Subject: Small air gripper for round parts

Hello,

We supply handling components to machine builders, who fit them to their own robots. They need a small pneumatic two-jaw radial gripper, double acting, with fingers for a round steel part of 43 mm h10 weighing 0.12 kg. The robot moves straight on to the part, so each jaw must swing 90 degrees clear. Both jaws must move together and centre the part. Users must be able to limit the opening by hand, almost to nothing. We expect to sell 1,000 a year.

Supply is filtered air at 3 to 8 bar, normally 6, and a stroke should take 0.1 s. At 6 bar we want 70 N in total at the closed end of the stroke, measured 17 mm from the pivots. At 6 bar, friction alone (coefficient 0.1) must hold 1.5 times the part's weight from 5 to 80 °C. At 3 bar it must still hold the part. The part must not drop if the air fails. Each jaw must take 75 N along the gripper and survive an oversized part at 8 bar. IP20 is enough.

Closed, with fingers, it should fit within 115 x 55 x 35 mm and weigh under 160 g. The fingers may sweep 165 mm across.

It mounts on a 12 mm centring disc with three M4 screws, on three corners of a 23 x 14 mm pattern, and two 2 mm dowels 16 mm apart. Air fittings are M5, on the front or one side. It takes two 4 mm round magnetic switches, fitted after mounting, and our switch cams with a 3 mm bore. Sensor blocks use four M3 threads on 27 x 9 mm. Users' own fingers have 6 mm shanks and two M3 screws 6.5 mm apart.

This is a mid-priced product: it must be dependable, but price counts. You have machining, sheet metal, casting, moulding and printing available, with outside heat treatment, grinding, plating and catalogue suppliers.

Regards

---

## What a 43 mm part asks of two fingers

The part weighs 0.12 × 9.81 = 1.18 N. With two contacts, a friction coefficient of 0.1 and a factor of 1.5, each finger must press with 1.18 × 1.5 / (2 × 0.1) = 8.8 N. The part's centre lies 51 mm along the jaw from its pivot, so a small closing force is not enough.

Three cases size the gripper: the smallest part at 80 °C, low air pressure, and an oversized part at 8 bar. For the last I take 3 N m on each jaw, which is 3 / 0.051 = 59 N at the finger.

## Holding on when the air stops

| Choice | Worked at the limit | Verdict |
|---|---|---|
| Rack and two pinions, 11 mm stroke | Pinion radius 6.8 mm; 60 × 6.8 / (2 × 51) = 4 N a finger | Too weak, and lets go without air |
| The same with a closing spring | 8.8 × 2 × 51 / 6.8 = 132 N of spring against 68 N of opening force | Cannot open |
| Toggle past dead centre | Piston rests on the bore floor, links locked | Chosen |
| 8 mm bore, 4 mm rod | 23 N at 6 bar; the toggle needs 22 N before friction | Will not lock |
| 16 mm bore, 18 mm guide seat | Seat radius 9 mm; the switch grooves start 8.9 mm from the axis | Breaks into the grooves |
| 12 mm bore | 60 N closing, 68 N opening | Chosen |
| Linkage in a slot in a one-piece body | Slot 10.1 mm wide and over 20 mm deep; pins need open holes and retainers | Hard to machine and assemble |
| Two bolted cheeks | Linkage drops in; cheeks cover the pin ends | Chosen |

## Eleven millimetres into a quarter turn

The pivots stand 12.25 mm either side of the axis. Each jaw has a pin 4.4 mm behind its pivot, and a 6.4 mm link runs from it to a crosshead on the rod. A stroke of 11 mm swings each jaw from 1.9° inside parallel to 90.6° outside. At home the crosshead is about 0.1 mm past dead centre, so a load on the fingers only pushes the piston on to its floor. The general ±0.2 mm on the pivots' place could undo this, so the lengths from bore floor to pivots need closer limits before release.

One degree before dead centre the toggle's lever is about 29 mm. That gives 60 × 0.029 = 1.7 N m for both jaws; I expect 1.2 N m after friction, or 70 N at 17 mm.

## A grip made of 0.27 mm of spring

A locked toggle has a fixed position, so the grip comes from the spring in fingers and linkage. I estimate 110 N/mm, still to be measured. The finger arcs are cut 0.27 mm too close, which gives 0.27 × 110 = 30 N each on a 43 mm part.

The piston works hardest about 0.31 mm before dead centre. There each finger presses with 20 N and each link carries 20 × 51 / 4.4 = 232 N. The piston needs 2 × 232 × 0.31 / 6.4 = 22 N of its 60 N. The rest is for friction in pins, pivots and seals.

Aluminium cheeks grow more than the steel linkage and take about 0.002 mm of squeeze per degree. At 80 °C on a 42.9 mm part, 0.27 − 0.05 − 0.12 = 0.10 mm is left, or 11 N. Finger seats are therefore dressed at 20 °C until a 43 mm gauge just locks at 5.2 bar.

## Carrying 682 N in a small linkage

At 3 N m each link carries 3 / 0.0044 = 682 N:

- **Link waist:** 1.91 × 3.9 mm, 91 MPa.
- **Link pins, 2 mm, hardened:** 682 / (2 × 3.14) = 109 MPa in double shear; in bending across the 4 mm fork, up to 682 × 4 / 8 / 0.785 = 434 MPa.
- **Pivot:** 682 + 59 = 741 N over two bushes; 371 / (3 × 5.05) = 24 MPa in the lower one, which has the shorter contact.
- **Pivot shaft, where it leaves the jaw:** 371 × 3.4 / 2.62 = about 480 MPa in bending, so it is hardened.
- **Cheek wall outside a bush, 1 mm:** taken as a flat strip across the hole, 371 × 4.5 / 8 / 0.89 = about 235 MPa.
- **Finger at its front screw hole:** 59 × 39 / 16.4 = 140 MPa.
- **Front finger screw, as the finger pries about its rear end:** 59 × 48.5 / 9.5 / 5.03 = 60 MPa.

The fingers magnify linkage play nearly twelve times (51 / 4.4). Pins and pivots are selected to 0.01 mm. The crosshead rides on a rail in each cheek with 0.03 mm of play, which keeps the jaws centred.

## Air and switches in a 31 x 22 mm body

The bore is blind and everything enters from the jaw end. A brass guide closes it, held by a key on each cheek. The piston's ring and the guide's ring each enter their bore over a 30° cone, and neither rubs across an air hole. The front ports sit 8.5 mm off centre and miss the bore, so 1.2 mm cross drillings join them to it. Plugs close the side ports and the drillings' far ends.

The 1.2 mm floor behind the centring seat carries 0.75 × 0.8 × 6² / 1.2² = 15 MPa at 8 bar. A ring magnet on the piston works the switches. Their two grooves run out beside the bridge, so switches go in after mounting. There are no cables in the gripper; hoses and control valve belong to the host.

## A stop that users can turn

A bridge ties the cheek ends together and holds an M5 stud with a locknut. The crosshead meets the stud when opening. It is set 6.3 mm proud for a partial opening and must be backed out for the full swing. It then stays 1 mm short of the part.

## Pieces for a thousand a year

At this volume tooling does not pay, so pieces are cut from bar and plate.

| Pieces | Material | Process and what it asks |
|---|---|---|
| Housing, two cheeks | Aluminium 7075-T6 | Milled, hard anodised; coating allowed for on bore and rails |
| Jaws, crosshead | Alloy steel 42CrMo4 | Milled; jaws nickel plated, crosshead oiled; rounded pocket corners |
| Bridge, fingers | Steel C45 | Milled; bridge nickel plated, fingers oiled |
| Toggle links | Wear steel 450 HB | Laser cut, faces ground, holes finished afterwards |
| Pivot shafts | Bearing steel 100Cr6 | Turned, hardened, ground |
| Piston rod | Stainless steel 420 | Turned, flats milled, ground |
| Piston, rod guide | Brass C360 | Turned; piston also drilled |
| Pivot bushes | Phosphor bronze | Turned |
| Magnet washer | Aluminium 7075-T6 | Turned |

Needle rollers (as link pins), O-rings, magnet, screws, stud, nut and plugs are bought, as is the check valve packed with each gripper.

## Built upward on the back cheek

Rod, crosshead, guide and piston are joined first and slide into the housing as one drive. The housing goes on the back cheek. With the piston drawn out 6 mm, each jaw drops into its bush with its link. The piston is pushed home and the crosshead pins go in. The front cheek, bridge, stud and fingers follow. For service, the bridge and any switch cams come off first; two cheek screws then open the linkage.

## Check against the brief

- **Envelope:** met; 101 x 49 x 29.2 mm closed, 147 mm sweep.
- **Mass:** met; the pieces add up to about 141 g, above my own budget of 128 g. The check valve in the hose is not counted.
- **90° swing:** 90.6° at drawn sizes, with the stud backed out; the guide's end float adds up to 2° when the piston pushes it forward. Not yet secured: ±0.2 mm on the pivots' place alone is nearly 3°, so the lengths from guide to pivots, the rod's included, need closer limits too.
- **Adjustable opening:** met at the drawn setting, by hand once a spanner has loosened the locknut; not yet met down at 1° in total. The locknut then has only 2.1 mm of stud and, at 2.5 mm high, hides its plain end. The stud needs a slot or socket, which isn't in the model yet.
- **Centring:** not shown yet. Rail play allows 0.17 mm either way at the fingers at drawn sizes; about 0.4 mm with every rail flank at its loose limit. Each 0.01 mm of error in one link's length or pin place moves its finger 0.12 mm; these need close limits, or each finger must be dressed to the gripper's axis.
- **70 N at 17 mm:** to be tested; expected in the last degree only, and about 50 N with the jaws parallel.
- **Grip at 6 bar, 5 to 80 °C:** to be tested; the worst estimate is 2 × 0.1 × 11 / 1.18 = 1.9 times the weight.
- **Grip at 3 bar:** to be tested; an estimated 8 N a finger gives 1.4 times.
- **Air failure:** to be tested. From 6 bar the toggle, with its lengths held, is expected to hold by itself, but with nothing to spare on a full-size part at 5 °C, where the squeeze is 0.03 mm greater. At low pressure it may stop short of its lock. Every gripper is therefore sold with a pilot-operated check valve with a hand vent, used at any supply pressure. It goes in the closing hose, close to the gripper, as only 35 − 22 = 13 mm is free above the port; the opening hose feeds its pilot. The model and its list of pieces still lack this valve. The air it shuts in keeps the 8 N a finger that 3 bar gives, or 2 × 0.1 × 8 / 1.18 = 1.4 times the weight. Before release, a 43 mm part must stay in the fingers with the supply cut, both at 3 bar and at 6 bar and 5 °C; how long it holds against seal leakage has to be tested.
- **75 N a jaw:** met with the jaws closed; 75 / (2 × 3 × 5.05) = 2.5 MPa in the bushes for a pull in line with the pivot. A pull on the gripper's axis adds 75 × 0.01225 = 0.9 N m, within the 3 N m above. With the guide's 113 N of air load, the two cheek screws see (150 + 113) / (4 × 5.03) = 13 MPa in shear. Open jaws aren't covered; the buyer has still to say whether they see this load.
- **Oversized part at 8 bar:** met for the assumed 3 N m, where the cheek wall comes closest: 235 MPa against a yield of about 480 MPa; the load itself is to be tested.
- **0.1 s stroke:** to be tested. There is no cushioning, so the host throttles both exhausts.
- **Interfaces and IP20:** met; the hole patterns are 23 x 14, 16, 27 x 9 and 6.5 mm as asked. The linkage is open to the air, but the gap between the cheeks is 10.1 mm, under IP20's 12.5 mm. Switching is to be tested.
- **Price:** not costed; quotes for 1,000 a year are needed first.

The main trade-off is the narrow locking band. Parts under about 42.5 mm lie loose, and at 6 bar those over about 43.05 mm are held only by air. Other diameters need their own fingers.

design.py (build123d, millimetres) builds the pieces and their assembly, and ends with product, the parts list, where each made piece names the folder of its shop programs. Its other words: bodies: what moves as one, the first standing still; joins: how the copies of a body hold; joints: a tree, each at 0 in the pose drawn; after: joints that move first; holds_by: the pair that keeps a setting, or hand, or load; stops: copies that meet at the end of a range; loops: pins that close a linkage; order: each copy with the way it comes from, and how far; show: about six seconds of the product at work; stands: false if it is held, hung or bolted down; mounted: what a wall, door or bench holds; part_of: the larger machine; yearly: how many are made in a year; spec: the ratings, loads, sizes and flows of such a product; aside: pushed off its place meanwhile; drives: what moves each axis; tools: tool points with their payload; tolerances: datums, sizes and fits that matter, by piece. Part 1 of 2:

FILE: design.py
"""Pneumatic two-jaw radial gripper, size 15, double acting, with a pair of fingers for round work."""
from math import acos, atan2, copysign, cos, degrees, hypot, radians, sin, sqrt, tan

from build123d import *


# x runs along the piston from the mounting face, y across the jaws, z through the thickness.

# Common sizes
EDGE = 0.2  # edge break
LEAD = 0.3  # lead-in of seats and bores
PITCH = {3: 0.5, 4: 0.7, 5: 0.8}
CORE = {3: 2.5, 4: 3.3, 5: 4.2}  # tap drills
SCREW, CLEARANCE = 3, 3.2  # M3 throughout, and its hole
RUN = 0.03  # play of a running fit
CLOSE = 0.01  # play of the toggle's pins and pivots, which are selected to it: the fingers magnify it twelve times
FLANK_BAND, FINGER_BAND = 0.01, 0.03  # plus or minus on each flank: those finished from one zero, and the fingers' faced ones
PRESS = 0.015  # interference of a press fit
HARD_COAT = 0.025  # hard anodising; half of it grows outward, which the programs allow for on the bore and the rails

# Housing
WIDTH, THICKNESS, BODY_LENGTH = 31, 22, 24.5
NECK_END, NECK_THICKNESS = 30.5, 10.1
NECK_GAP = 12.5  # between the two posts of the neck
BORE, BORE_FLOOR = 12, 2.2  # 12 H7, hard anodised and then brush honed to Rz 4
SEAT, SEAT_FLOOR = 14, 21  # for the rod guide
BORE_RELIEF, BORE_END = 12.6, 18.4  # wider than the piston's ring, which so passes the cross holes untouched
MOUTH, SEAT_END = 14.6, 24.4  # wider than the guide's ring, which so passes the posts untouched
SEAL_LEAD = 30  # degrees; a cone all round leads each ring into its bore
CENTRING, CENTRING_DEPTH = 12, 1
MOUNT_Y, MOUNT_Z = 11.5, 7
MOUNT_HOLES = [(-MOUNT_Y, -MOUNT_Z), (-MOUNT_Y, MOUNT_Z), (MOUNT_Y, -MOUNT_Z)]
MOUNT_THREAD = (4, 5, 6.5)  # size, thread depth, drilled depth
DOWEL_SPAN, DOWEL_Z, DOWEL, DOWEL_DEPTH = 16, -5, 2, 4  # 2 H7 for ISO 8734 pins
DOWEL_HOLES = [(-DOWEL_SPAN / 2, DOWEL_Z), (DOWEL_SPAN / 2, DOWEL_Z)]
REAM_UNDER, REAM_RUNOUT = 0.2, 0.7  # the drilled hole under a blind reamed one
PORT_X, PORT_Y = (5, 19.2), 8.5  # opening port, closing port
PORT_THREAD = (5, 6.7, 7.9)  # M5 x 0.8 for push-in fittings
SIDE_PORT_SINK = 0.5  # chamfer of the two plugged ports
PASSAGE, PASSAGE_X = 1.2, (3.6, PORT_X[1])  # drillings into the two ends of the bore
RISER, RISER_X, RISER_DEPTH = 2.5, (4.2, PORT_X[1]), 11.8  # from the front ports down to the passages
PLUG_THREAD = (3, 4, 4.8)  # closes the passages on the far side
BLOCK_X, BLOCK_Y = (11.5, 20.5), 13.5  # threads for the sensor blocks
BLOCK_HOLES = [(x, side * BLOCK_Y) for x in BLOCK_X for side in (-1, 1)]
BLOCK_THREAD = (3, 3, 3.75)  # depths
BUFFER_DOWEL_X, BUFFER_THREAD_X, BUFFER_Z = 10.4, 15.9, 5  # seats for the buffer stops
BUFFER_DOWEL, BUFFER_DOWEL_DEPTH = 3, 4  # 3 H7
BUFFER_THREAD = (3, 3.5, 4.3)  # depths
GROOVE, GROOVE_MOUTH = 4.2, 3  # two C-grooves for 4 mm round magnetic switches
GROOVE_Y, GROOVE_Z = 6.5, -8.85  # they run through housing and back cheek and come out beside the bridge

# Cheeks
CHEEK_THICKNESS = (THICKNESS - NECK_THICKNESS) / 2
CHEEK_LENGTH, CHEEK_CORNER = 22.8, 1
LUG_END, LUG_WIDTH = 26.5, 8.6
CHEEK_SCREW_X, CHEEK_SCREW_Y = 28.2, 11
COUNTERBORE, COUNTERBORE_DEPTH = 5.8, 3
KEY_WIDTH, KEY_LENGTH, KEY_HEIGHT = NECK_GAP - RUN, 3, 1  # sits between the posts and in the guide's groove
TRACK_WIDTH, TRACK_DEPTH, TRACK_RADIUS = 16, 1.9, 1
BACK_TRACK_WIDTH, BACK_TRACK_DEPTH, BACK_TRACK_RADIUS = LUG_WIDTH, 1.5, 0.8  # narrow, to leave metal over the C-grooves
RAIL_GROOVE = 5  # in the crosshead
RAIL_WIDTH = RAIL_GROOVE - RUN  # as coated; the play lets the jaws stray 0.06 either way at the rated 17 mm
POCKET_START, POCKET_END, POCKET_WIDTH, POCKET_DEPTH, POCKET_RADIUS = 3, 7, 16.2, 2.35, 1.5  # clears the guide's collar
LUG_THREAD = (SCREW, 6.5, 7.5)
PIVOT_X, PIVOT_Y = 40.3, 12.25
BUSH, BUSH_LENGTH = 4.5, CHEEK_THICKNESS - 0.1
BUSH_PRESS = 0.016  # the middle of p6, in H6: a light press, for the 1 mm wall beside it; the bore is ball-sized afterwards
FLANGE, FLANGE_THICKNESS, FLANGE_SEAT, FLANGE_SEAT_DEPTH = 4.85, 0.5, 4.9, 0.6  # the bushes go in from the jaw's side, which traps them
SHAFT, SHAFT_PROUD, SHAFT_SUNK = 3, 7.2, 0.2
SHAFT_LENGTH = THICKNESS + SHAFT_PROUD - SHAFT_SUNK

# Jaws, measured from the pivot with +y outward
JAW_WIDTH, JAW_TIP, JAW_HEEL, JAW_OUT, JAW_IN = 10, 15.7, -7.8, 3.25, -4
TAPER_X, HEEL_IN, HEEL_RADIUS = -1, -2, 0.8
CHANNEL, CHANNEL_START, CHANNEL_RADIUS = 6, 2, 1.5  # 6 H7 seat for a finger, in both faces
CHANNEL_OUT, CHANNEL_IN = 2.25, -2.75
FINGER_SCREW_X, FINGER_SCREW_PITCH = 5.5, 6.5
SLOT, NOTCH_END = 4, -5.6  # for the link
SLOT_END, SLOT_WALL, SLOT_RADIUS = -2.3, 2.45, 1.25
RELIEF_END, RELIEF_FLOOR = 0, -2.3  # room for the link's swing
HEEL_PIN = (-4.4, -0.5)
SHAFT_SEAT = (THICKNESS / 2 - SHAFT_SUNK - JAW_WIDTH / 2 + LEAD, JAW_WIDTH - 2 * LEAD)  # start and length of the press fit
SWING = 90  # from parallel

# Toggle
PIN = 2  # DIN 5402-3 needle rollers, whose length is never over nominal
PIN_SEAT = PIN  # H7; the rollers are selected to a push fit, and the cheeks cover both their ends over the whole stroke
LINK_LENGTH, LINK_THICKNESS, LINK_EYE, LINK_WAIST_RADIUS = 6.4, 3.9, 1.9, 4  # the waist passes the corner in the jaw's fork
CROSSHEAD_PIN_Y = 5.5
CROSSHEAD_LENGTH, CROSSHEAD_WIDTH, CROSSHEAD_CORNER = 5, 15.2, 1
CROSSHEAD_FRONT, CROSSHEAD_BACK, CROSSHEAD_WEB = 6.6, -6.35, NECK_THICKNESS - 0.2
RIB_SPAN = 7.8  # over the two ribs that straddle the back cheek's rail
FORK_ROOT = 3.3

# Piston, rod and guide
PISTON = BORE - 0.08  # its bare brass lands are the soft side of the pair
PISTON_BOSS, PISTON_BOSS_HEIGHT, PISTON_LENGTH = 9.4, 1.3, 5.4
PISTON_GROOVE = (9.45, 2.3, 1.9)  # diameter, start, width
SPANNER_HOLE, SPANNER_SPAN, SPANNER_DEPTH = 1.5, 6.2, 1.5
MAGNET_OUT, MAGNET_IN, MAGNET_THICKNESS = 11, 6, 1.5
SPIGOT, SPIGOT_LENGTH = MAGNET_IN - 0.1, MAGNET_THICKNESS + 0.1  # the washer bears on the spigot and spares the magnet
WASHER, WASHER_THICKNESS = 10, 0.8
ROD, ROD_LENGTH, ROD_THREAD, ROD_TAIL, ROD_NOSE, ROD_EDGE = 4, 23.3, 3, 5.5, 4.8, 0.15
PILOT, PILOT_LENGTH, PILOT_DEPTH = 3.1, 1, 1.2  # H7 in piston, washer and crosshead, which the rod's ground pilots centre
TAIL_PILOT = WASHER_THICKNESS + PILOT_LENGTH
ROD_FLATS, FLATS_WIDTH, FLATS_COLLAR = 3.5, 2, 0.5  # for a spanner; they never enter the guide
PISTON_THREAD = (ROD_THREAD, 5.45, 6.2)  # blind, so that no air passes along the thread
THREAD_RELIEF = (2.3, 0.7)  # diameter, width
GUIDE, COLLAR = SEAT - 0.04, MOUTH - 0.04
GUIDE_LENGTH = NECK_END - SEAT_FLOOR
GUIDE_FLOAT, COLLAR_ROOM = 0.15, 0.1  # behind and ahead of the cheeks' keys; the air holds the guide forward against them
GUIDE_NECK = (7.9, BODY_LENGTH - SEAT_FLOOR - GUIDE_FLOAT, GUIDE_FLOAT + KEY_LENGTH + COLLAR_ROOM)
COLLAR_START = GUIDE_NECK[1] + GUIDE_NECK[2]
GUIDE_GROOVE = (12.35, 1, 1.4)
ROD_GROOVE = (5.6, 1.2, 1.4)
PISTON_SEAL, GUIDE_SEAL, ROD_SEAL = (9, 1.5), (12, 1), (4, 1)  # bore, cord

# Bridge and stroke screw
BRIDGE_THICKNESS, BRIDGE_EDGE, BRIDGE_SCREW_Z, BRIDGE_SINK = 5, 0.3, 7.5, 6.3
STUD, STUD_PROUD = 5, 6.3  # a plain stud, turned by hand once its nut is loose; set here to stop each jaw at 24 degrees
STUD_LENGTH = 19  # backed out for the full swing it stays 1 mm short of the work
NUT_FLATS, NUT_HEIGHT = 8, 2.5

# Fingers, measured from the first screw on the seating face
FINGER_SHANK, FINGER_THICKNESS, FINGER_TIP, FINGER_SINK = 6, CHANNEL - 2 * RUN, 54.7, 5.7
WORK_DIAMETER, WORK_X, FINGER_RIM, FINGER_BLEND, FINGER_NOSE = 43, 45.5, 3.3, 8, 0.6
SQUEEZE = 0.27  # by which finger and linkage spring when the toggle locks on the work, with a reserve for warm cheeks

# Bought fasteners
CAP_HEAD, CAP_HEIGHT = 5.5, 3
SUNK_HEAD, SUNK_HEIGHT, SUNK_RIM = 6, 1.7, 0.2  # DIN 7991
CHEEK_SCREW_LENGTH, SCREW_LENGTH = 18, 10
PORT_PLUG_LENGTH, PORT_PLUG_SUNK = 4, 1.2
PASSAGE_PLUG_LENGTH, PASSAGE_PLUG_SUNK = 3, 0.2
JAW_PIN_LENGTH, CROSSHEAD_PIN_LENGTH = 9.8, 11.8


def heel_pin(opening):
    """The far jaw's heel pin when the jaw stands so many degrees outside parallel."""
    c, s = cos(radians(opening)), sin(radians(opening))
    return PIVOT_X + HEEL_PIN[0] * c - HEEL_PIN[1] * s, PIVOT_Y + HEEL_PIN[0] * s + HEEL_PIN[1] * c


def jaw_opening(crosshead_x, link=LINK_LENGTH):
    """Degrees outside parallel at which the jaws stand with the crosshead's pins there."""
    dx, dy = crosshead_x - PIVOT_X, CROSSHEAD_PIN_Y - PIVOT_Y
    span, heel = hypot(dx, dy), hypot(*HEEL_PIN)
    apart = acos((span**2 + heel**2 - link**2) / (2 * span * heel))
    return degrees(atan2(dy, dx) - apart - atan2(HEEL_PIN[1], HEEL_PIN[0]))


# Sizes that follow from the linkage. With the piston home the crosshead lies 0.1 past dead centre, which locks the jaws
# and gives back less than 0.01 at each finger.
MAGNET_X = BORE_FLOOR + PISTON_LENGTH
WASHER_X = MAGNET_X + SPIGOT_LENGTH
ROD_X = WASHER_X + WASHER_THICKNESS
CROSSHEAD_X = ROD_X + ROD_LENGTH + CROSSHEAD_LENGTH / 2
OVERTRAVEL = -jaw_opening(CROSSHEAD_X)  # the closed jaws stand nearly 2 degrees inside parallel
HEEL_X, HEEL_Y = heel_pin(-OVERTRAVEL)
LINK_ANGLE = degrees(atan2(HEEL_Y - CROSSHEAD_PIN_Y, HEEL_X - CROSSHEAD_X))
STROKE = SEAT_FLOOR - ROD_X  # 11, which swings each jaw to just past square on 2.3 cm3 of air a cycle
LOST_MOTION = 3 * CLOSE / 2  # taken up under load in both eyes of a link and in the pivot
GRIP_ANGLE = radians(jaw_opening(CROSSHEAD_X, LINK_LENGTH - LOST_MOTION))
# The fingers' arcs are cut for the locked jaws: with the play taken up, each arc's centre lies past the axis by the squeeze.
WORK_Y = round(-(PIVOT_Y + SQUEEZE + (FINGER_SCREW_X + WORK_X) * sin(GRIP_ANGLE)) / cos(GRIP_ANGLE) - CHANNEL_OUT, 2)
BRIDGE_X = BODY_LENGTH + LUG_END
BRIDGE_FACE = BRIDGE_X + BRIDGE_THICKNESS
STUD_GAP = BRIDGE_FACE + STUD_PROUD - STUD_LENGTH - CROSSHEAD_X - CROSSHEAD_LENGTH / 2
CHEEK_PIVOTS = [(PIVOT_X - BODY_LENGTH, side * PIVOT_Y) for side in (-1, 1)]
CHEEK_SCREWS = [(CHEEK_SCREW_X - BODY_LENGTH, side * CHEEK_SCREW_Y) for side in (-1, 1)]
LUG_THREAD_Z = BRIDGE_SCREW_Z - NECK_THICKNESS / 2

FROM_MIN_X = (Align.MIN, Align.CENTER)
UPWARD = (Align.CENTER, Align.CENTER, Align.MIN)
DOWNWARD = (Align.CENTER, Align.CENTER, Align.MAX)


def facing(normal, *points):
    """Places at these points whose z looks out of the face."""
    return Locations(*[Plane(origin=point, z_dir=normal).location for point in points])


def plain_hole(diameter, depth, lead=EDGE):
    Cylinder(diameter / 2, depth, align=DOWNWARD, mode=Mode.SUBTRACT)
    if lead:
        Cone(diameter / 2, diameter / 2 + lead, lead, align=DOWNWARD, mode=Mode.SUBTRACT)


def tapped_hole(size, depth, drilled, lead=EDGE):
    plain_hole(size, depth, lead)
    plain_hole(CORE[size], drilled, 0)


def reamed_hole(diameter, depth, lead=LEAD):
    plain_hole(diameter, depth, lead)
    plain_hole(diameter - REAM_UNDER, depth + REAM_RUNOUT, 0)


def switch_grooves(face):
    """The section across x of both C-grooves, in a piece whose underside lies at that z."""
    depth = THICKNESS / 2 + GROOVE_Z
    with BuildSketch(Plane.YZ) as grooves:
        with Locations(*[(s * GROOVE_Y, face - copysign(depth, face)) for s in (-1, 1)]):
            Circle(GROOVE / 2)
        with Locations(*[(s * GROOVE_Y, face) for s in (-1, 1)]):
            Rectangle(GROOVE_MOUTH, 2 * depth)
    return grooves.sketch


def ring_groove(outer, inner, start, width):
    """Cuts a ring about z."""
    with BuildSketch(Plane.XY.offset(start)) as ring:
        Circle(outer / 2)
        Circle(inner / 2, mode=Mode.SUBTRACT)
    extrude(ring.sketch, amount=width, mode=Mode.SUBTRACT)


def fork_mouth(x):
    """The lead-in of a link's slot that opens toward -x, as a section across y."""
    with BuildSketch(Plane.XZ) as mouth:
        Polygon((x, -SLOT / 2 - LEAD), (x + LEAD, -SLOT / 2), (x + LEAD, SLOT / 2), (x, SLOT / 2 + LEAD), align=None)
    return mouth.sketch


def rims(part, diameter, *heights):
    """The circular edges of that diameter at these heights."""
    return [e for e in part.edges().filter_by(GeomType.CIRCLE)
            if abs(2 * e.radius - diameter) < 1e-4 and any(abs(e.arc_center.Z - z) < 1e-4 for z in heights)]


def make_housing():
    side, top = WIDTH / 2, THICKNESS / 2
    slope = tan(radians(SEAL_LEAD))
    with BuildPart() as housing:
        with BuildSketch(Plane.YZ):
            Rectangle(WIDTH, THICKNESS)
        extrude(amount=BODY_LENGTH)
        levels = housing.edges().group_by(Axis.Z)
        chamfer(levels[0] + levels[-1] + housing.edges().filter_by(Axis.Z).group_by(Axis.X)[0], EDGE)

        # Neck: two posts that space the cheeks
        with BuildSketch(Plane.YZ.offset(BODY_LENGTH)):
            Rectangle(WIDTH, NECK_THICKNESS)
            Rectangle(NECK_GAP, NECK_THICKNESS, mode=Mode.SUBTRACT)
        extrude(amount=NECK_END - BODY_LENGTH)
        with facing((0, 0, 1), *[(CHEEK_SCREW_X, s * CHEEK_SCREW_Y, NECK_THICKNESS / 2) for s in (-1, 1)]):
            plain_hole(CLEARANCE, NECK_THICKNESS, 0)

        # Cylinder bore and guide seat
        with BuildSketch():
            Polygon((BORE_FLOOR, 0), (NECK_END, 0), (NECK_END, MOUTH / 2 + LEAD), (NECK_END - LEAD, MOUTH / 2),
                    (SEAT_END, MOUTH / 2), (SEAT_END - (MOUTH - SEAT) / 2 / slope, SEAT / 2), (SEAT_FLOOR, SEAT / 2),
                    (SEAT_FLOOR, BORE_RELIEF / 2), (BORE_END, BORE_RELIEF / 2), (BORE_END - (BORE_RELIEF - BORE) / 2 / slope, BORE / 2),
                    (BORE_FLOOR, BORE / 2), align=None)
        revolve(axis=Axis.X, mode=Mode.SUBTRACT)

        # Mounting face
        with facing((-1, 0, 0), (0, 0, 0)):
            plain_hole(CENTRING, CENTRING_DEPTH, LEAD)
        with facing((-1, 0, 0), *[(0, y, z) for y, z in MOUNT_HOLES]):
            tapped_hole(*MOUNT_THREAD)
        with facing((-1, 0, 0), *[(0, y, z) for y, z in DOWEL_HOLES]):
            reamed_hole(DOWEL, DOWEL_DEPTH)

        # C-grooves for the switches
        extrude(switch_grooves(-top), amount=BODY_LENGTH, dir=(1, 0, 0), mode=Mode.SUBTRACT)

        # Front face: air ports and threads for the sensor blocks
        with facing((0, 0, 1), *[(x, PORT_Y, top) for x in PORT_X]):
            tapped_hole(*PORT_THREAD, LEAD)
        with facing((0, 0, 1), *[(x, PORT_Y, top) for x in RISER_X]):
            plain_hole(RISER, RISER_DEPTH, 0)
        with facing((0, 0, 1), *[(x, y, top) for x, y in BLOCK_HOLES]):
            tapped_hole(*BLOCK_THREAD, EDGE / 2)

        # Sides: alternative ports, passages and buffer seats
        with facing((0, -1, 0), *[(x, -side, 0) for x in PORT_X]):
            tapped_hole(*PORT_THREAD, SIDE_PORT_SINK)
        with facing((0, 1, 0), *[(x, side, 0) for x in PASSAGE_X]):
            tapped_hole(*PLUG_THREAD)
        for s in (-1, 1):
            with facing((0, s, 0), *[(x, s * side, 0) for x in PASSAGE_X]):
                plain_hole(PASSAGE, side, 0)
            with facing((0, s, 0), *[(BUFFER_DOWEL_X, s * side, z) for z in (-BUFFER_Z, BUFFER_Z)]):
                reamed_hole(BUFFER_DOWEL, BUFFER_DOWEL_DEPTH, EDGE)
            with facing((0, s, 0), *[(BUFFER_THREAD_X, s * side, z) for z in (-BUFFER_Z, BUFFER_Z)]):
                tapped_hole(*BUFFER_THREAD)
    return housing.part


def cheek_outline():
    with BuildSketch() as outline:
        Rectangle(CHEEK_LENGTH, WIDTH, align=FROM_MIN_X)
        chamfer(outline.vertices().group_by(Axis.X)[-1], CHEEK_CORNER)
        chamfer(outline.vertices().group_by(Axis.X)[0], EDGE)
        Rectangle(LUG_END, LUG_WIDTH, align=FROM_MIN_X)
    return outline.sketch


def cheek(back):
    """A cheek plate; z = 0 is the face that lies on the neck."""
    with BuildPart() as plate:
        extrude(cheek_outline(), amount=CHEEK_THICKNESS)
        chamfer(plate.edges().group_by(Axis.Z)[-1], EDGE)
        chamfer([e for e in plate.edges().group_by(Axis.Z)[0].filter_by(Axis.X) if abs(e.center().Y) > PIVOT_Y], EDGE)

        # Key
        with BuildSketch():
            Rectangle(KEY_LENGTH, KEY_WIDTH, align=FROM_MIN_X)
        extrude(amount=-KEY_HEIGHT)
        chamfer(plate.edges().group_by(Axis.Z)[0], LEAD)

        track_start = (POCKET_START + POCKET_END) / 2
        if back:
            # Tracks for the crosshead's ribs, a round recess for the guide's collar, and the C-grooves
            track = (BACK_TRACK_WIDTH - RAIL_WIDTH) / 2
            with BuildSketch():
                with Locations(*[(track_start, s * (RAIL_WIDTH + track) / 2) for s in (-1, 1)]):
                    RectangleRounded(LUG_END, track, BACK_TRACK_RADIUS, align=FROM_MIN_X)
            extrude(amount=BACK_TRACK_DEPTH, mode=Mode.SUBTRACT)
            with BuildSketch(Plane.YZ.offset(POCKET_START)):
                with Locations((0, -NECK_THICKNESS / 2)):
                    Circle(NECK_THICKNESS / 2 + POCKET_DEPTH)
            extrude(amount=POCKET_END - POCKET_START, mode=Mode.SUBTRACT)
            extrude(switch_grooves(CHEEK_THICKNESS), amount=CHEEK_LENGTH, dir=(1, 0, 0), mode=Mode.SUBTRACT)
        else:
            # Tracks for the crosshead, on either side of the rail, and a pocket for the guide's collar
            with BuildSketch(Plane.YZ.offset(track_start)):
                RectangleRounded(TRACK_WIDTH, 2 * TRACK_DEPTH, TRACK_RADIUS)
                Rectangle(RAIL_WIDTH, 2 * TRACK_DEPTH, mode=Mode.SUBTRACT)
            extrude(amount=LUG_END, mode=Mode.SUBTRACT)
            with BuildSketch():
                with Locations((POCKET_START, 0)):
                    RectangleRounded(POCKET_END - POCKET_START, POCKET_WIDTH, POCKET_RADIUS, align=FROM_MIN_X)
            extrude(amount=POCKET_DEPTH, mode=Mode.SUBTRACT)

        with facing((0, 0, -1), *[(x, y, 0) for x, y in CHEEK_PIVOTS]):
            plain_hole(BUSH, CHEEK_THICKNESS, 0)
            plain_hole(FLANGE_SEAT, FLANGE_SEAT_DEPTH, 0)
        with facing((1, 0, 0), (LUG_END, 0, LUG_THREAD_Z)):
            tapped_hole(*LUG_THREAD)
        with facing((0, 0, -1), *[(x, y, 0) for x, y in CHEEK_SCREWS]):
            plain_hole(SCREW if back else CLEARANCE, CHEEK_THICKNESS)
        if not back:
            with facing((0, 0, 1), *[(x, y, CHEEK_THICKNESS) for x, y in CHEEK_SCREWS]):
                plain_hole(COUNTERBORE, COUNTERBORE_DEPTH, 0)
    return plate.part


def make_front_cheek():
    return cheek(back=False)


def make_back_cheek():
    return cheek(back=True)


def make_pivot_bush():
    with BuildPart() as bush:
        Cylinder((BUSH + BUSH_PRESS) / 2, BUSH_LENGTH, align=UPWARD)
        Cylinder(FLANGE / 2, FLANGE_THICKNESS, align=UPWARD)
        Hole(SHAFT / 2)
        chamfer(rims(bush, BUSH + BUSH_PRESS, BUSH_LENGTH) + rims(bush, SHAFT, 0), LEAD)
        chamfer(rims(bush, SHAFT, BUSH_LENGTH), EDGE)
    return bush.part


def make_pivot_shaft():
    """Pressed into the jaw; the long end takes an optional switch cam."""
    with BuildPart() as shaft:
        Cylinder((SHAFT - CLOSE) / 2, SHAFT_LENGTH, align=UPWARD)
        chamfer(rims(shaft, SHAFT - CLOSE, 0, SHAFT_LENGTH), LEAD)
        with Locations((0, 0, SHAFT_SEAT[0])):
            Cylinder((SHAFT + PRESS) / 2, SHAFT_SEAT[1], align=UPWARD)
    return shaft.part


def jaw_outline():
    with BuildSketch() as outline:
        Polygon((JAW_HEEL, HEEL_IN), (TAPER_X, JAW_IN), (JAW_TIP, JAW_IN), (JAW_TIP, JAW_OUT), (JAW_HEEL, JAW_OUT), align=None)
        fillet(outline.vertices().group_by(Axis.X)[0], HEEL_RADIUS)
        chamfer(outline.vertices().group_by(Axis.X)[-1], LEAD)
    return outline.sketch


def make_jaw():
    with BuildPart() as jaw:
        extrude(jaw_outline(), amount=JAW_WIDTH / 2, both=True)
        levels = jaw.edges().group_by(Axis.Z)
        chamfer(levels[0] + levels[-1], EDGE)

        # Finger channels
        for floor, way in ((CHANNEL_OUT, 1), (CHANNEL_IN, -1)):
            with BuildSketch(Plane.XZ.offset(-floor)):
                with Locations((CHANNEL_START, 0)):
                    RectangleRounded(JAW_TIP, CHANNEL, CHANNEL_RADIUS, align=FROM_MIN_X)
            extrude(amount=CHANNEL, dir=(0, way, 0), mode=Mode.SUBTRACT)
        with facing((0, 1, 0), *[(FINGER_SCREW_X + k * FINGER_SCREW_PITCH, CHANNEL_OUT, 0) for k in (0, 1)]):
            plain_hole(SCREW, CHANNEL_OUT - CHANNEL_IN)

        # Fork for the link: a notch across the heel, a pocket behind it and a relief in the inner face
        with BuildSketch(Plane.YZ.offset(NOTCH_END)):
            Rectangle(JAW_WIDTH, SLOT)
        extrude(amount=JAW_HEEL, mode=Mode.SUBTRACT)
        with BuildSketch(Plane.YZ.offset(SLOT_END)):
            with Locations((SLOT_WALL, 0)):
                RectangleRounded(JAW_WIDTH, SLOT, SLOT_RADIUS, align=(Align.MAX, Align.CENTER))
        extrude(amount=JAW_HEEL, mode=Mode.SUBTRACT)
        with BuildSketch(Plane.XZ.offset(-RELIEF_FLOOR)):
            with Locations((RELIEF_END, 0)):
                RectangleRounded(JAW_WIDTH, SLOT, SLOT_RADIUS, align=(Align.MAX, Align.CENTER))
        extrude(amount=-JAW_IN, mode=Mode.SUBTRACT)
        extrude(fork_mouth(JAW_HEEL), amount=JAW_WIDTH, both=True, mode=Mode.SUBTRACT)

        for way in (1, -1):
            with facing((0, 0, way), (0, 0, way * JAW_WIDTH / 2)):
                plain_hole(SHAFT, JAW_WIDTH, LEAD)
            with facing((0, 0, way), (*HEEL_PIN, way * JAW_WIDTH / 2)):
                plain_hole(PIN_SEAT, JAW_WIDTH, LEAD)
    return jaw.part


def link_outline():
    """Two eyes joined by a waist that clears the jaw."""
    reach = LINK_EYE + LINK_WAIST_RADIUS
    rise = sqrt(reach**2 - (LINK_LENGTH / 2) ** 2)
    x, y = LINK_LENGTH / 2 * LINK_EYE / reach, rise * LINK_EYE / reach
    waist = rise - LINK_WAIST_RADIUS
    with BuildSketch() as outline:
        with BuildLine():
            ThreePointArc((x, y), (-LINK_EYE, 0), (x, -y))
            ThreePointArc((x, -y), (LINK_LENGTH / 2, -waist), (LINK_LENGTH - x, -y))
            ThreePointArc((LINK_LENGTH - x, -y), (LINK_LENGTH + LINK_EYE, 0), (LINK_LENGTH - x, y))
            ThreePointArc((LINK_LENGTH - x, y), (LINK_LENGTH / 2, waist), (x, y))
        make_face()
    return outline.sketch


def make_toggle_link():
    with BuildPart() as link:
        extrude(link_outline(), amount=LINK_THICKNESS / 2, both=True)
        with facing((0, 0, 1), *[(x, 0, LINK_THICKNESS / 2) for x in (0, LINK_LENGTH)]):
            plain_hole(PIN + CLOSE, LINK_THICKNESS, LEAD)
    return link.part


def crosshead_outline():
    with BuildSketch() as outline:
        Rectangle(CROSSHEAD_LENGTH, CROSSHEAD_WIDTH)
        chamfer(outline.vertices(), CROSSHEAD_CORNER)
    return outline.sketch


def make_crosshead():
    thickness, web, half = CROSSHEAD_FRONT - CROSSHEAD_BACK, CROSSHEAD_WEB / 2, RAIL_GROOVE / 2
    with BuildPart() as crosshead:
        extrude(Pos(0, 0, CROSSHEAD_BACK) * crosshead_outline(), amount=thickness)
        with BuildSketch(Plane.YZ):
            with GridLocations(2 * FORK_ROOT + CROSSHEAD_WIDTH, 0, 2, 1):
                Rectangle(CROSSHEAD_WIDTH, SLOT)  # forks
            with Locations(*[(s * (RIB_SPAN + CROSSHEAD_WIDTH) / 2, -web) for s in (-1, 1)]):
                Rectangle(CROSSHEAD_WIDTH, thickness, align=(Align.CENTER, Align.MAX))  # beside the ribs
            for s, face in ((1, CROSSHEAD_FRONT), (-1, CROSSHEAD_BACK)):  # grooves for the rails, with their lead-ins
                flank = [(half, s * web), (half, face - s * LEAD), (half + LEAD, face)]
                Polygon(*[(s * y, z) for y, z in flank], *[(-s * y, z) for y, z in reversed(flank)], align=None)
        extrude(amount=CROSSHEAD_LENGTH, both=True, mode=Mode.SUBTRACT)
        for s in (-1, 1):
            mouth = Pos(0, s * FORK_ROOT, 0) * fork_mouth(-CROSSHEAD_LENGTH / 2)
            extrude(mouth, amount=CROSSHEAD_WIDTH, dir=(0, s, 0), mode=Mode.SUBTRACT)
        with facing((0, 0, 1), *[(0, s * CROSSHEAD_PIN_Y, CROSSHEAD_FRONT) for s in (-1, 1)]):
            plain_hole(PIN_SEAT, thickness, LEAD)
        with facing((-1, 0, 0), (-CROSSHEAD_LENGTH / 2, 0, 0)):
            plain_hole(ROD_THREAD, CROSSHEAD_LENGTH, 0)
            plain_hole(PILOT, PILOT_DEPTH, EDGE / 2)
    return crosshead.part


def make_piston():
    with BuildPart() as piston:
        Cylinder(PISTON_BOSS / 2, PISTON_BOSS_HEIGHT, align=UPWARD)
        with Locations((0, 0, PISTON_BOSS_HEIGHT)):
            Cylinder(PISTON / 2, PISTON_LENGTH - PISTON_BOSS_HEIGHT, align=UPWARD)
        with Locations((0, 0, PISTON_LENGTH)):
            Cylinder(SPIGOT / 2, SPIGOT_LENGTH, align=UPWARD)
        chamfer(rims(piston, PISTON, PISTON_BOSS_HEIGHT, PISTON_LENGTH), EDGE)
        chamfer(rims(piston, SPIGOT, PISTON_LENGTH + SPIGOT_LENGTH), LEAD)
        ring_groove(BORE, *PISTON_GROOVE)
        with facing((0, 0, 1), (0, 0, PISTON_LENGTH + SPIGOT_LENGTH)):
            tapped_hole(*PISTON_THREAD, 0)
            plain_hole(PILOT, PILOT_DEPTH)
        with facing((0, 0, -1), *[(s * SPANNER_SPAN / 2, 0, 0) for s in (-1, 1)]):
            plain_hole(SPANNER_HOLE, SPANNER_DEPTH, 0)  # for a pin spanner
    return piston.part


def make_magnet_washer():
    with BuildPart() as washer:
        Cylinder(WASHER / 2, WASHER_THICKNESS, align=UPWARD)
        Hole(PILOT / 2)
    return washer.part


def make_piston_rod():
    with BuildPart() as rod:
        Cylinder((ROD - RUN) / 2, ROD_LENGTH, align=UPWARD)
        chamfer(rims(rod, ROD - RUN, 0, ROD_LENGTH), ROD_EDGE)
        with Locations((0, 0, -ROD_TAIL)):
            Cylinder(ROD_THREAD / 2, ROD_TAIL + ROD_LENGTH + ROD_NOSE, align=UPWARD)
        chamfer(rims(rod, ROD_THREAD, -ROD_TAIL, ROD_LENGTH + ROD_NOSE), LEAD)
        with Locations((0, 0, -TAIL_PILOT)):
            Cylinder((PILOT - CLOSE) / 2, TAIL_PILOT + ROD_LENGTH + PILOT_LENGTH, align=UPWARD)
        for start in (-TAIL_PILOT - THREAD_RELIEF[1], ROD_LENGTH + PILOT_LENGTH):
            ring_groove(ROD, THREAD_RELIEF[0], start, THREAD_RELIEF[1])
        with Locations(*[(s * (ROD_FLATS + ROD) / 2, 0, ROD_LENGTH - FLATS_COLLAR) for s in (-1, 1)]):
            Box(ROD, ROD, FLATS_WIDTH, align=DOWNWARD, mode=Mode.SUBTRACT)
    return rod.part


def make_rod_guide():
    """Closes the bore and carries the rod; the cheeks' keys sit in its neck."""
    with BuildPart() as guide:
        Cylinder(GUIDE / 2, GUIDE_LENGTH, align=UPWARD)
        with Locations((0, 0, COLLAR_START)):
            Cylinder(COLLAR / 2, GUIDE_LENGTH - COLLAR_START, align=UPWARD)
        Hole(ROD / 2)
        chamfer(rims(guide, GUIDE, 0) + rims(guide, COLLAR, GUIDE_LENGTH) + rims(guide, ROD, 0, GUIDE_LENGTH), LEAD)
        ring_groove(SEAT, *GUIDE_NECK)
        ring_groove(SEAT, *GUIDE_GROOVE)
        with Locations((0, 0, ROD_GROOVE[1])):
            Cylinder(ROD_GROOVE[0] / 2, ROD_GROOVE[2], align=UPWARD, mode=Mode.SUBTRACT)
    return guide.part


def bridge_outline():
    with BuildSketch() as outline:
        Rectangle(THICKNESS, LUG_WIDTH)
        chamfer(outline.vertices(), EDGE)
    return outline.sketch


def make_bridge():
    with BuildPart() as bridge:
        extrude(bridge_outline(), amount=BRIDGE_THICKNESS)
        chamfer(bridge.edges().group_by(Axis.Z)[-1], BRIDGE_EDGE)
        with facing((0, 0, 1), (0, 0, BRIDGE_THICKNESS)):
            plain_hole(STUD, BRIDGE_THICKNESS)
        with Locations((0, 0, BRIDGE_THICKNESS)):
            with GridLocations(2 * BRIDGE_SCREW_Z, 0, 2, 1):
                CounterSinkHole(CLEARANCE / 2, BRIDGE_SINK / 2, counter_sink_angle=90)
    return bridge.part


def finger_outline():
    """A straight shank that runs into an arc round the work."""
    inner, outer = WORK_DIAMETER / 2, WORK_DIAMETER / 2 + FINGER_RIM
    root = -FINGER_THICKNESS / 2

    def at_height(radius, y):
        return WORK_X - sqrt(radius**2 - (y - WORK_Y) ** 2), y

    def at_tip(radius):
        return FINGER_TIP, WORK_Y + sqrt(radius**2 - (FINGER_TIP - WORK_X) ** 2)

    nose, shoulder = at_height(inner, 0), at_height(outer, FINGER_SHANK)
    with BuildSketch() as outline:
        with BuildLine():
            Polyline(shoulder, (root, FINGER_SHANK), (root, 0), nose)
            RadiusArc(nose, at_tip(inner), inner)
            Line(at_tip(inner), at_tip(outer))
            RadiusArc(shoulder, at_tip(outer), outer)
        make_face()
        fillet(outline.vertices().sort_by_distance(shoulder)[0], FINGER_BLEND)
        chamfer(outline.vertices().sort_by_distance(nose)[0], FINGER_NOSE)
    return outline.sketch


def make_finger():
    with BuildPart() as finger:
        extrude(finger_outline(), amount=FINGER_THICKNESS / 2, both=True)
        with BuildSketch(Plane.XZ):  # round root
            Rectangle(FINGER_SHANK, FINGER_SHANK + 1, align=(Align.MAX, Align.CENTER))
            Circle(FINGER_THICKNESS / 2, mode=Mode.SUBTRACT)
        extrude(amount=-FINGER_SHANK, mode=Mode.SUBTRACT)
        with facing((0, 1, 0), (0, FINGER_SHANK, 0)):
            plain_hole(CLEARANCE, FINGER_SHANK, (FINGER_SINK - CLEARANCE) / 2)
        with facing((0, 1, 0), (FINGER_SCREW_PITCH, FINGER_SHANK, 0)):
            plain_hole(CLEARANCE, FINGER_SHANK, 0)
    return finger.part


# Bought parts


def hex_socket(flats, top, depth):
    with BuildSketch(Plane.XY.offset(top)) as socket:
        RegularPolygon(flats / 2, 6, major_radius=False)
    extrude(socket.sketch, amount=-depth, mode=Mode.SUBTRACT)


def make_cap_screw(length):
    with BuildPart() as screw:
        Cylinder(CAP_HEAD / 2, CAP_HEIGHT, align=UPWARD)
        fillet(rims(screw, CAP_HEAD, CAP_HEIGHT), 0.3)
        Cylinder(SCREW / 2, length, align=DOWNWARD)
        chamfer(rims(screw, SCREW, -length), 0.35)
        hex_socket(2.5, CAP_HEIGHT, 1.65)
    return screw.part


def make_countersunk_screw():
    with BuildPart() as screw:
        Cylinder(SCREW / 2, SCREW_LENGTH, align=DOWNWARD)
        chamfer(rims(screw, SCREW, -SCREW_LENGTH), 0.3)
        Cylinder(SUNK_HEAD / 2, SUNK_RIM, align=DOWNWARD)
        with Locations((0, 0, -SUNK_RIM)):
            Cone(SCREW / 2, SUNK_HEAD / 2, SUNK_HEIGHT - SUNK_RIM, align=DOWNWARD)
        hex_socket(2, 0, 1.2)
    return screw.part


def make_plug(size, length, flats):
    with BuildPart() as plug:
        Cylinder(size / 2, length, align=DOWNWARD)
        chamfer(rims(plug, size, -length), 0.12 * size)
        hex_socket(flats, 0, 0.39 * length)
    return plug.part


def make_stroke_screw():
    with BuildPart() as stud:
        Cylinder(STUD / 2, STUD_LENGTH, align=DOWNWARD)
        chamfer(rims(stud, STUD, 0, -STUD_LENGTH), 0.4)
    return stud.part


def make_locknut():
    with BuildPart() as nut:
        with BuildSketch():
            RegularPolygon(NUT_FLATS / 2, 6, major_radius=False)
        extrude(amount=NUT_HEIGHT)
        with BuildSketch(Plane.XZ):
            face, corner = NUT_FLATS / 2 - 0.1, NUT_FLATS / 2 + 0.7
            Polygon((0, 0), (face, 0), (corner, 0.5), (corner, NUT_HEIGHT - 0.5), (face, NUT_HEIGHT), (0, NUT_HEIGHT), align=None)
        revolve(axis=Axis.Z, mode=Mode.INTERSECT)
        with facing((0, 0, 1), (0, 0, NUT_HEIGHT)):
            plain_hole(STUD, NUT_HEIGHT, LEAD)
    return nut.part


def make_pin(length):
    with BuildPart() as pin:
        Cylinder(PIN / 2, length, align=UPWARD)
        chamfer(rims(pin, PIN, 0, length), EDGE)
    return pin.part


def make_o_ring(bore, cord):
    with BuildPart() as ring:
        Torus((bore + cord) / 2, cord / 2)
    return ring.part


def make_magnet_ring():
    with BuildPart() as magnet:
        Cylinder(MAGNET_OUT / 2, MAGNET_THICKNESS, align=UPWARD)
        Hole(MAGNET_IN / 2)
    return magnet.part


# Places: the gripper lies on its back cheek with the jaws closed
AXIS_Z = THICKNESS / 2
CENTRE = Pos(0, 0, AXIS_Z)
HALVES = (CENTRE, CENTRE * Rot(180, 0, 0))  # far side and front, near side and back
JAWS = [half * Pos(PIVOT_X, PIVOT_Y, 0) * Rot(0, 0, -OVERTRAVEL) for half in HALVES]
FINGERS = [jaw * Pos(FINGER_SCREW_X, CHANNEL_OUT, 0) for jaw in JAWS]
CHEEKS = [half * Pos(BODY_LENGTH, 0, NECK_THICKNESS / 2) for half in HALVES]
SIDES = (1, -1)


def on_axis(x, z=0):
    """A place on the piston's axis, with the piece's z toward the fingers."""
    return Pos(x, 0, AXIS_Z + z) * Rot(0, 90, 0)


def proud(sink):
    """How far a countersunk head stands above a countersink of that diameter."""
    return SUNK_RIM + (SUNK_HEAD - sink) / 2


def middle(groove):
    return groove[1] + groove[2] / 2

if __name__ == "__main__":
    bush, shaft, jaw, link, finger = make_pivot_bush(), make_pivot_shaft(), make_jaw(), make_toggle_link(), make_finger()
    jaw_pin, crosshead_pin = make_pin(JAW_PIN_LENGTH), make_pin(CROSSHEAD_PIN_LENGTH)
    cheek_screw, finger_screw = make_cap_screw(CHEEK_SCREW_LENGTH), make_cap_screw(SCREW_LENGTH)
    sunk_screw = make_countersunk_screw()
    port_plug, passage_plug = make_plug(5, PORT_PLUG_LENGTH, 2.5), make_plug(3, PASSAGE_PLUG_LENGTH, 1.5)
    outward = Rot(-90, 0, 0)
    assembly = Compound(children=[
        CENTRE * make_housing(),  # Housing-1
        CHEEKS[0] * make_front_cheek(),  # Front cheek-1
        CHEEKS[1] * make_back_cheek(),  # Back cheek-1
        *[place * Pos(x, y, CHEEK_THICKNESS - BUSH_LENGTH) * bush for place in CHEEKS for x, y in CHEEK_PIVOTS],  # Pivot bush
        *[CHEEKS[0] * Pos(x, y, CHEEK_THICKNESS - COUNTERBORE_DEPTH) * cheek_screw for x, y in CHEEK_SCREWS],  # Cheek screw
        *[Pos(x, PORT_PLUG_SUNK - WIDTH / 2, AXIS_Z) * Rot(90, 0, 0) * port_plug for x in PORT_X],  # Port plug
        *[Pos(x, WIDTH / 2 - PASSAGE_PLUG_SUNK, AXIS_Z) * outward * passage_plug for x in PASSAGE_X],  # Passage plug
        on_axis(SEAT_FLOOR) * make_rod_guide(),  # Rod guide-1
        on_axis(SEAT_FLOOR + middle(GUIDE_GROOVE)) * make_o_ring(*GUIDE_SEAL),  # Guide seal-1
        on_axis(SEAT_FLOOR + middle(ROD_GROOVE)) * make_o_ring(*ROD_SEAL),  # Rod seal-1
        on_axis(BORE_FLOOR) * make_piston(),  # Piston-1
        on_axis(BORE_FLOOR + middle(PISTON_GROOVE)) * make_o_ring(*PISTON_SEAL),  # Piston seal-1
        on_axis(MAGNET_X) * make_magnet_ring(),  # Magnet ring-1
        on_axis(WASHER_X) * make_magnet_washer(),  # Magnet washer-1
        on_axis(ROD_X) * make_piston_rod(),  # Piston rod-1
        Pos(CROSSHEAD_X, 0, AXIS_Z) * make_crosshead(),  # Crosshead-1
        *[Pos(CROSSHEAD_X, s * CROSSHEAD_PIN_Y, AXIS_Z - CROSSHEAD_WEB / 2) * crosshead_pin for s in SIDES],  # Crosshead pin
        *[Pos(CROSSHEAD_X, s * CROSSHEAD_PIN_Y, AXIS_Z) * Rot(0, 0, s * LINK_ANGLE) * link for s in SIDES],  # Toggle link
        *[place * jaw for place in JAWS],  # Jaw
        *[Pos(HEEL_X, s * HEEL_Y, AXIS_Z - JAW_PIN_LENGTH / 2) * jaw_pin for s in SIDES],  # Jaw pin
        *[Pos(PIVOT_X, s * PIVOT_Y, SHAFT_SUNK) * shaft for s in SIDES],  # Pivot shaft
        *[place * finger for place in FINGERS],  # Finger
        *[place * Pos(0, FINGER_SHANK + proud(FINGER_SINK), 0) * outward * sunk_screw for place in FINGERS],  # Finger root screw
        *[place * Pos(FINGER_SCREW_PITCH, FINGER_SHANK, 0) * outward * finger_screw for place in FINGERS],  # Finger screw
        on_axis(BRIDGE_X) * make_bridge(),  # Bridge-1
        *[on_axis(BRIDGE_FACE + proud(BRIDGE_SINK), s * BRIDGE_SCREW_Z) * sunk_screw for s in SIDES],  # Bridge screw
        on_axis(BRIDGE_FACE + STUD_PROUD) * make_stroke_screw(),  # Stroke screw-1
        on_axis(BRIDGE_FACE) * make_locknut(),  # Locknut-1
    ])


def thread(male, size, start, end):
    return {"male": male, "d": size, "pitch": PITCH[size], "from": list(start), "to": list(end)}


def hard_pin(length, grams):
    return {"bought": f"DIN 5402-3 needle roller {PIN} x {length}, hardened, grade G2", "material": "bearing steel 100Cr6", "finish": "steel", "grams": grams}


def flanks_across_y(x, width, z):
    return [{"at": [x, s * width / 2, z], "place": FLANK_BAND} for s in SIDES]


def flanks_across_z(x, y, width, band=FLANK_BAND):
    return [{"at": [x, y, s * width / 2], "place": band} for s in SIDES]


def stud_turn(travel):
    return travel / PITCH[STUD] * 360


def jaw_body(k):
    return [f"{name}-{k}" for name in ("Jaw", "Pivot shaft", "Jaw pin", "Finger", "Finger root screw", "Finger screw")]


X, Y, Z, BACK, NEAR, DOWN = [1, 0, 0], [0, 1, 0], [0, 0, 1], [-1, 0, 0], [0, -1, 0], [0, 0, -1]
STUD_OUT = stud_turn(STROKE - STUD_GAP + 0.1)  # clear of the crosshead: the full 180 degrees
STUD_IN = stud_turn(0.8 - STUD_GAP)  # leaves the stroke for 1 degree between the jaws
NUT_LOOSE = -STUD_IN  # run back to the end of the screw
JAW_RANGE = [-0.05, OVERTRAVEL + jaw_opening(CROSSHEAD_X + STROKE)]  # the jaws close a trace further at dead centre
DRIVE = ["Piston-1", "Piston seal-1", "Magnet ring-1", "Magnet washer-1", "Piston rod-1", "Crosshead-1"]
FULL_OPENING = {"locknut": NUT_LOOSE, "stroke screw": STUD_OUT}
ANODISED = "black anodised"  # hard coat; the cylinder bore and the rails carry it, and are drawn as finished
SATIN_NICKEL = "#aaa398 nickel"  # with pin holes and threads masked
SUNK_SCREW = {"bought": "DIN 7991 M3x10 countersunk socket screw", "material": "steel", "finish": "blackened steel", "grams": 0.6,
              "threads": [thread(True, SCREW, (0, 0, -SUNK_HEIGHT), (0, 0, -SCREW_LENGTH))]}

# Supply: filtered air, 3 to 8 bar, from the host's 5/2 valve to the two front ports; the port by the base opens, the other closes.
# With these long fingers the host throttles both exhausts, so that the jaws swing no faster than rated.
# There is no electrical part, and the host's stop circuit holds the valve. The host's two switches slide into the C-grooves from the jaw end,
# nose first, with their leads hanging down through the mouths. One reads the magnet shut, at x = 8, the other open, up to x = 19; it gives them over 5 mT.
product = {
    "name": "Pneumatic two-jaw radial gripper, size 15",
    "yearly": 1000,
    "pieces": {
        "Housing": {"folder": "housing", "material": "aluminium 7075-T6", "finish": ANODISED},
        "Front cheek": {"folder": "front_cheek", "material": "aluminium 7075-T6", "finish": ANODISED},
        "Back cheek": {"folder": "back_cheek", "material": "aluminium 7075-T6", "finish": ANODISED},
        "Pivot bush": {"folder": "pivot_bush", "material": "phosphor bronze", "finish": "bronze"},
        "Pivot shaft": {"folder": "pivot_shaft", "material": "bearing steel 100Cr6", "finish": "steel"},
        "Jaw": {"folder": "jaw", "material": "alloy steel 42CrMo4", "finish": SATIN_NICKEL},
        "Toggle link": {"folder": "toggle_link", "material": "wear steel 450 HB", "finish": "steel"},
        "Crosshead": {"folder": "crosshead", "material": "alloy steel 42CrMo4", "finish": "steel",
                      "threads": [thread(False, ROD_THREAD, (PILOT_DEPTH - CROSSHEAD_LENGTH / 2, 0, 0), (CROSSHEAD_LENGTH / 2, 0, 0))]},
        "Piston": {"folder": "piston", "material": "brass C360", "finish": "brass",
                   "threads": [thread(False, ROD_THREAD, (0, 0, PISTON_LENGTH + SPIGOT_LENGTH - PISTON_THREAD[1]),
                                      (0, 0, PISTON_LENGTH + SPIGOT_LENGTH - PILOT_DEPTH))]},
        "Piston rod": {"folder": "piston_rod", "material": "stainless steel 420", "finish": "stainless steel",
                       "threads": [thread(True, ROD_THREAD, (0, 0, -ROD_TAIL), (0, 0, -TAIL_PILOT - THREAD_RELIEF[1])),
                                   thread(True, ROD_THREAD, (0, 0, ROD_LENGTH + PILOT_LENGTH + THREAD_RELIEF[1]), (0, 0, ROD_LENGTH + ROD_NOSE))]},
        "Magnet washer": {"folder": "magnet_washer", "material": "aluminium 7075-T6", "finish": "aluminium"},
        "Rod guide": {"folder": "rod_guide", "material": "brass C360", "finish": "brass"},
        "Bridge": {"folder": "bridge", "material": "steel C45", "finish": SATIN_NICKEL,
                   "threads": [thread(False, STUD, (0, 0, 0), (0, 0, BRIDGE_THICKNESS))]},
        "Finger": {"folder": "finger", "material": "steel C45", "finish": "#85837e steel"},
        # The cheek, finger and bridge screws go in with medium threadlocker
        "Cheek screw": {"bought": "ISO4762 M3x18", "finish": "zinc steel"},
        "Finger screw": {"bought": "ISO4762 M3x10", "finish": "blackened steel"},
        "Finger root screw": SUNK_SCREW,
        "Bridge screw": SUNK_SCREW,
        "Stroke screw": {"bought": f"ROD M{STUD}x{STUD_LENGTH}", "finish": "steel"},
        "Locknut": {"bought": "ISO4035 M5", "finish": "zinc steel"},
        "Port plug": {"bought": f"ISO4026 M5x{PORT_PLUG_LENGTH}", "finish": "blackened steel"},
        "Passage plug": {"bought": "ISO4026 M3x3", "finish": "blackened steel"},
        "Jaw pin": hard_pin(JAW_PIN_LENGTH, 0.24),
        "Crosshead pin": hard_pin(CROSSHEAD_PIN_LENGTH, 0.29),
        "Piston seal": {"bought": "ORING 9x1.5", "material": "rubber NBR"},
        "Guide seal": {"bought": "ORING 12x1", "material": "rubber NBR"},
        "Rod seal": {"bought": "ORING 4x1", "material": "rubber NBR"},
        "Magnet ring": {"bought": "bonded NdFeB ring magnet 11 x 6 x 1.5, axial", "material": "magnet", "finish": "dark grey paint", "grams": 0.6},
    },
    "bodies": {
        "housing": ["Housing-1"],
        "piston": [*DRIVE, "Crosshead pin-1", "Crosshead pin-2"],
        "far link": ["Toggle link-1"],
        "near link": ["Toggle link-2"],
        "far jaw": jaw_body(1),
        "near jaw": jaw_body(2),
        "stroke screw": ["Stroke screw-1"],
        "locknut": ["Locknut-1"],
    },
    "joins": [
        *[[f"Pivot bush-{k}", "Front cheek-1", "press"] for k in (1, 2)],
        *[[f"Pivot bush-{k}", "Back cheek-1", "press"] for k in (3, 4)],
        *[[f"Pivot shaft-{k}", f"Jaw-{k}", "press"] for k in (1, 2)],
        ["Magnet ring-1", "Piston-1", "glue"],
        *[["Piston rod-1", nut, "glue"] for nut in ("Piston-1", "Crosshead-1")],
        *[[f"{plug}-{k}", "Housing-1", "glue"] for plug in ("Port plug", "Passage plug") for k in (1, 2)],
    ],
    "joints": [
        {"name": "piston", "type": "slide", "on": "housing", "moves": "piston", "at": [SEAT_FLOOR + GUIDE_LENGTH / 2, 0, AXIS_Z], "axis": X,
         "range": [0, STROKE], "after": FULL_OPENING},
        {"name": "far jaw", "type": "hinge", "on": "housing", "moves": "far jaw", "at": [PIVOT_X, PIVOT_Y, AXIS_Z], "axis": Z,
         "range": JAW_RANGE, "after": FULL_OPENING},
        {"name": "near jaw", "type": "hinge", "on": "housing", "moves": "near jaw", "at": [PIVOT_X, -PIVOT_Y, AXIS_Z], "axis": DOWN,
         "range": JAW_RANGE, "after": FULL_OPENING},
        {"name": "far link", "type": "hinge", "on": "piston", "moves": "far link", "at": [CROSSHEAD_X, CROSSHEAD_PIN_Y, AXIS_Z], "axis": Z},
        {"name": "near link", "type": "hinge", "on": "piston", "moves": "near link", "at": [CROSSHEAD_X, -CROSSHEAD_PIN_Y, AXIS_Z], "axis": DOWN},
        # Screw and nut have no end stops: their ranges are the useful settings, and turned further they come off
        {"name": "stroke screw", "type": "screw", "on": "housing", "moves": "stroke screw", "at": [BRIDGE_X + BRIDGE_THICKNESS / 2, 0, AXIS_Z], "axis": X,
         "pitch": PITCH[STUD], "range": [STUD_IN, STUD_OUT], "after": {"locknut": NUT_LOOSE}, "holds_by": ["Locknut-1", "Bridge-1"]},
        {"name": "locknut", "type": "screw", "on": "stroke screw", "moves": "locknut", "at": [BRIDGE_FACE + NUT_HEIGHT / 2, 0, AXIS_Z], "axis": X,
         "pitch": PITCH[STUD], "range": [-STUD_OUT, NUT_LOOSE], "after": {"stroke screw": STUD_OUT}},
    ],
    "loops": [
        {"between": ["far link", "far jaw"], "at": [HEEL_X, HEEL_Y, AXIS_Z], "axis": Z},
        {"between": ["near link", "near jaw"], "at": [HEEL_X, -HEEL_Y, AXIS_Z], "axis": Z},
    ],
    "stops": [
        {"joint": "piston", "at": 0, "between": ["Piston-1", "Housing-1"]},
        {"joint": "piston", "at": STROKE, "between": ["Magnet washer-1", "Rod guide-1"]},
    ],
    # 12 mm bore less 4 mm rod: 60 N at 6 bar and 80 N at 8 bar, of which the seals take about a tenth; a stroke takes 0.1 s.
    # One degree from dead centre the toggle's lever is 29 mm: after friction the jaws close with 1.2 N m together, or 70 N at 17 mm.
    # The fingers are cut for work of 43 h10 (42.9 to 43); their seats are dressed at the final test, at 20 C, until a 43 gauge just locks at 5.2 bar.
    # The aluminium cheeks spread the pivots as they warm, which eases the squeeze; enough of it is left at 80 C to hold the payload.
    # From the rated 6 bar the toggle passes dead centre on that work, so the grip stays with the air off.
    # On less it may stop short of its lock: the air then holds the work, and the host's check valve keeps it if the supply fails.
    # Work of another size needs fingers of its own: work under 42.5 lies loose, and larger work stalls the toggle short of its lock.
    "drives": [{"joint": "piston", "by": ["Housing-1", "Piston-1"], "rated": 60, "peak": 80, "speed": 110}],
    # The 0.12 kg is the load of both fingers together; each is listed with all of it
    "tools": [{"on": f"Finger-{k}", "at": list((place * Pos(WORK_X, WORK_Y + WORK_DIAMETER / 2, 0)).position), "payload_kg": 0.12}
              for k, place in zip((1, 2), FINGERS)],
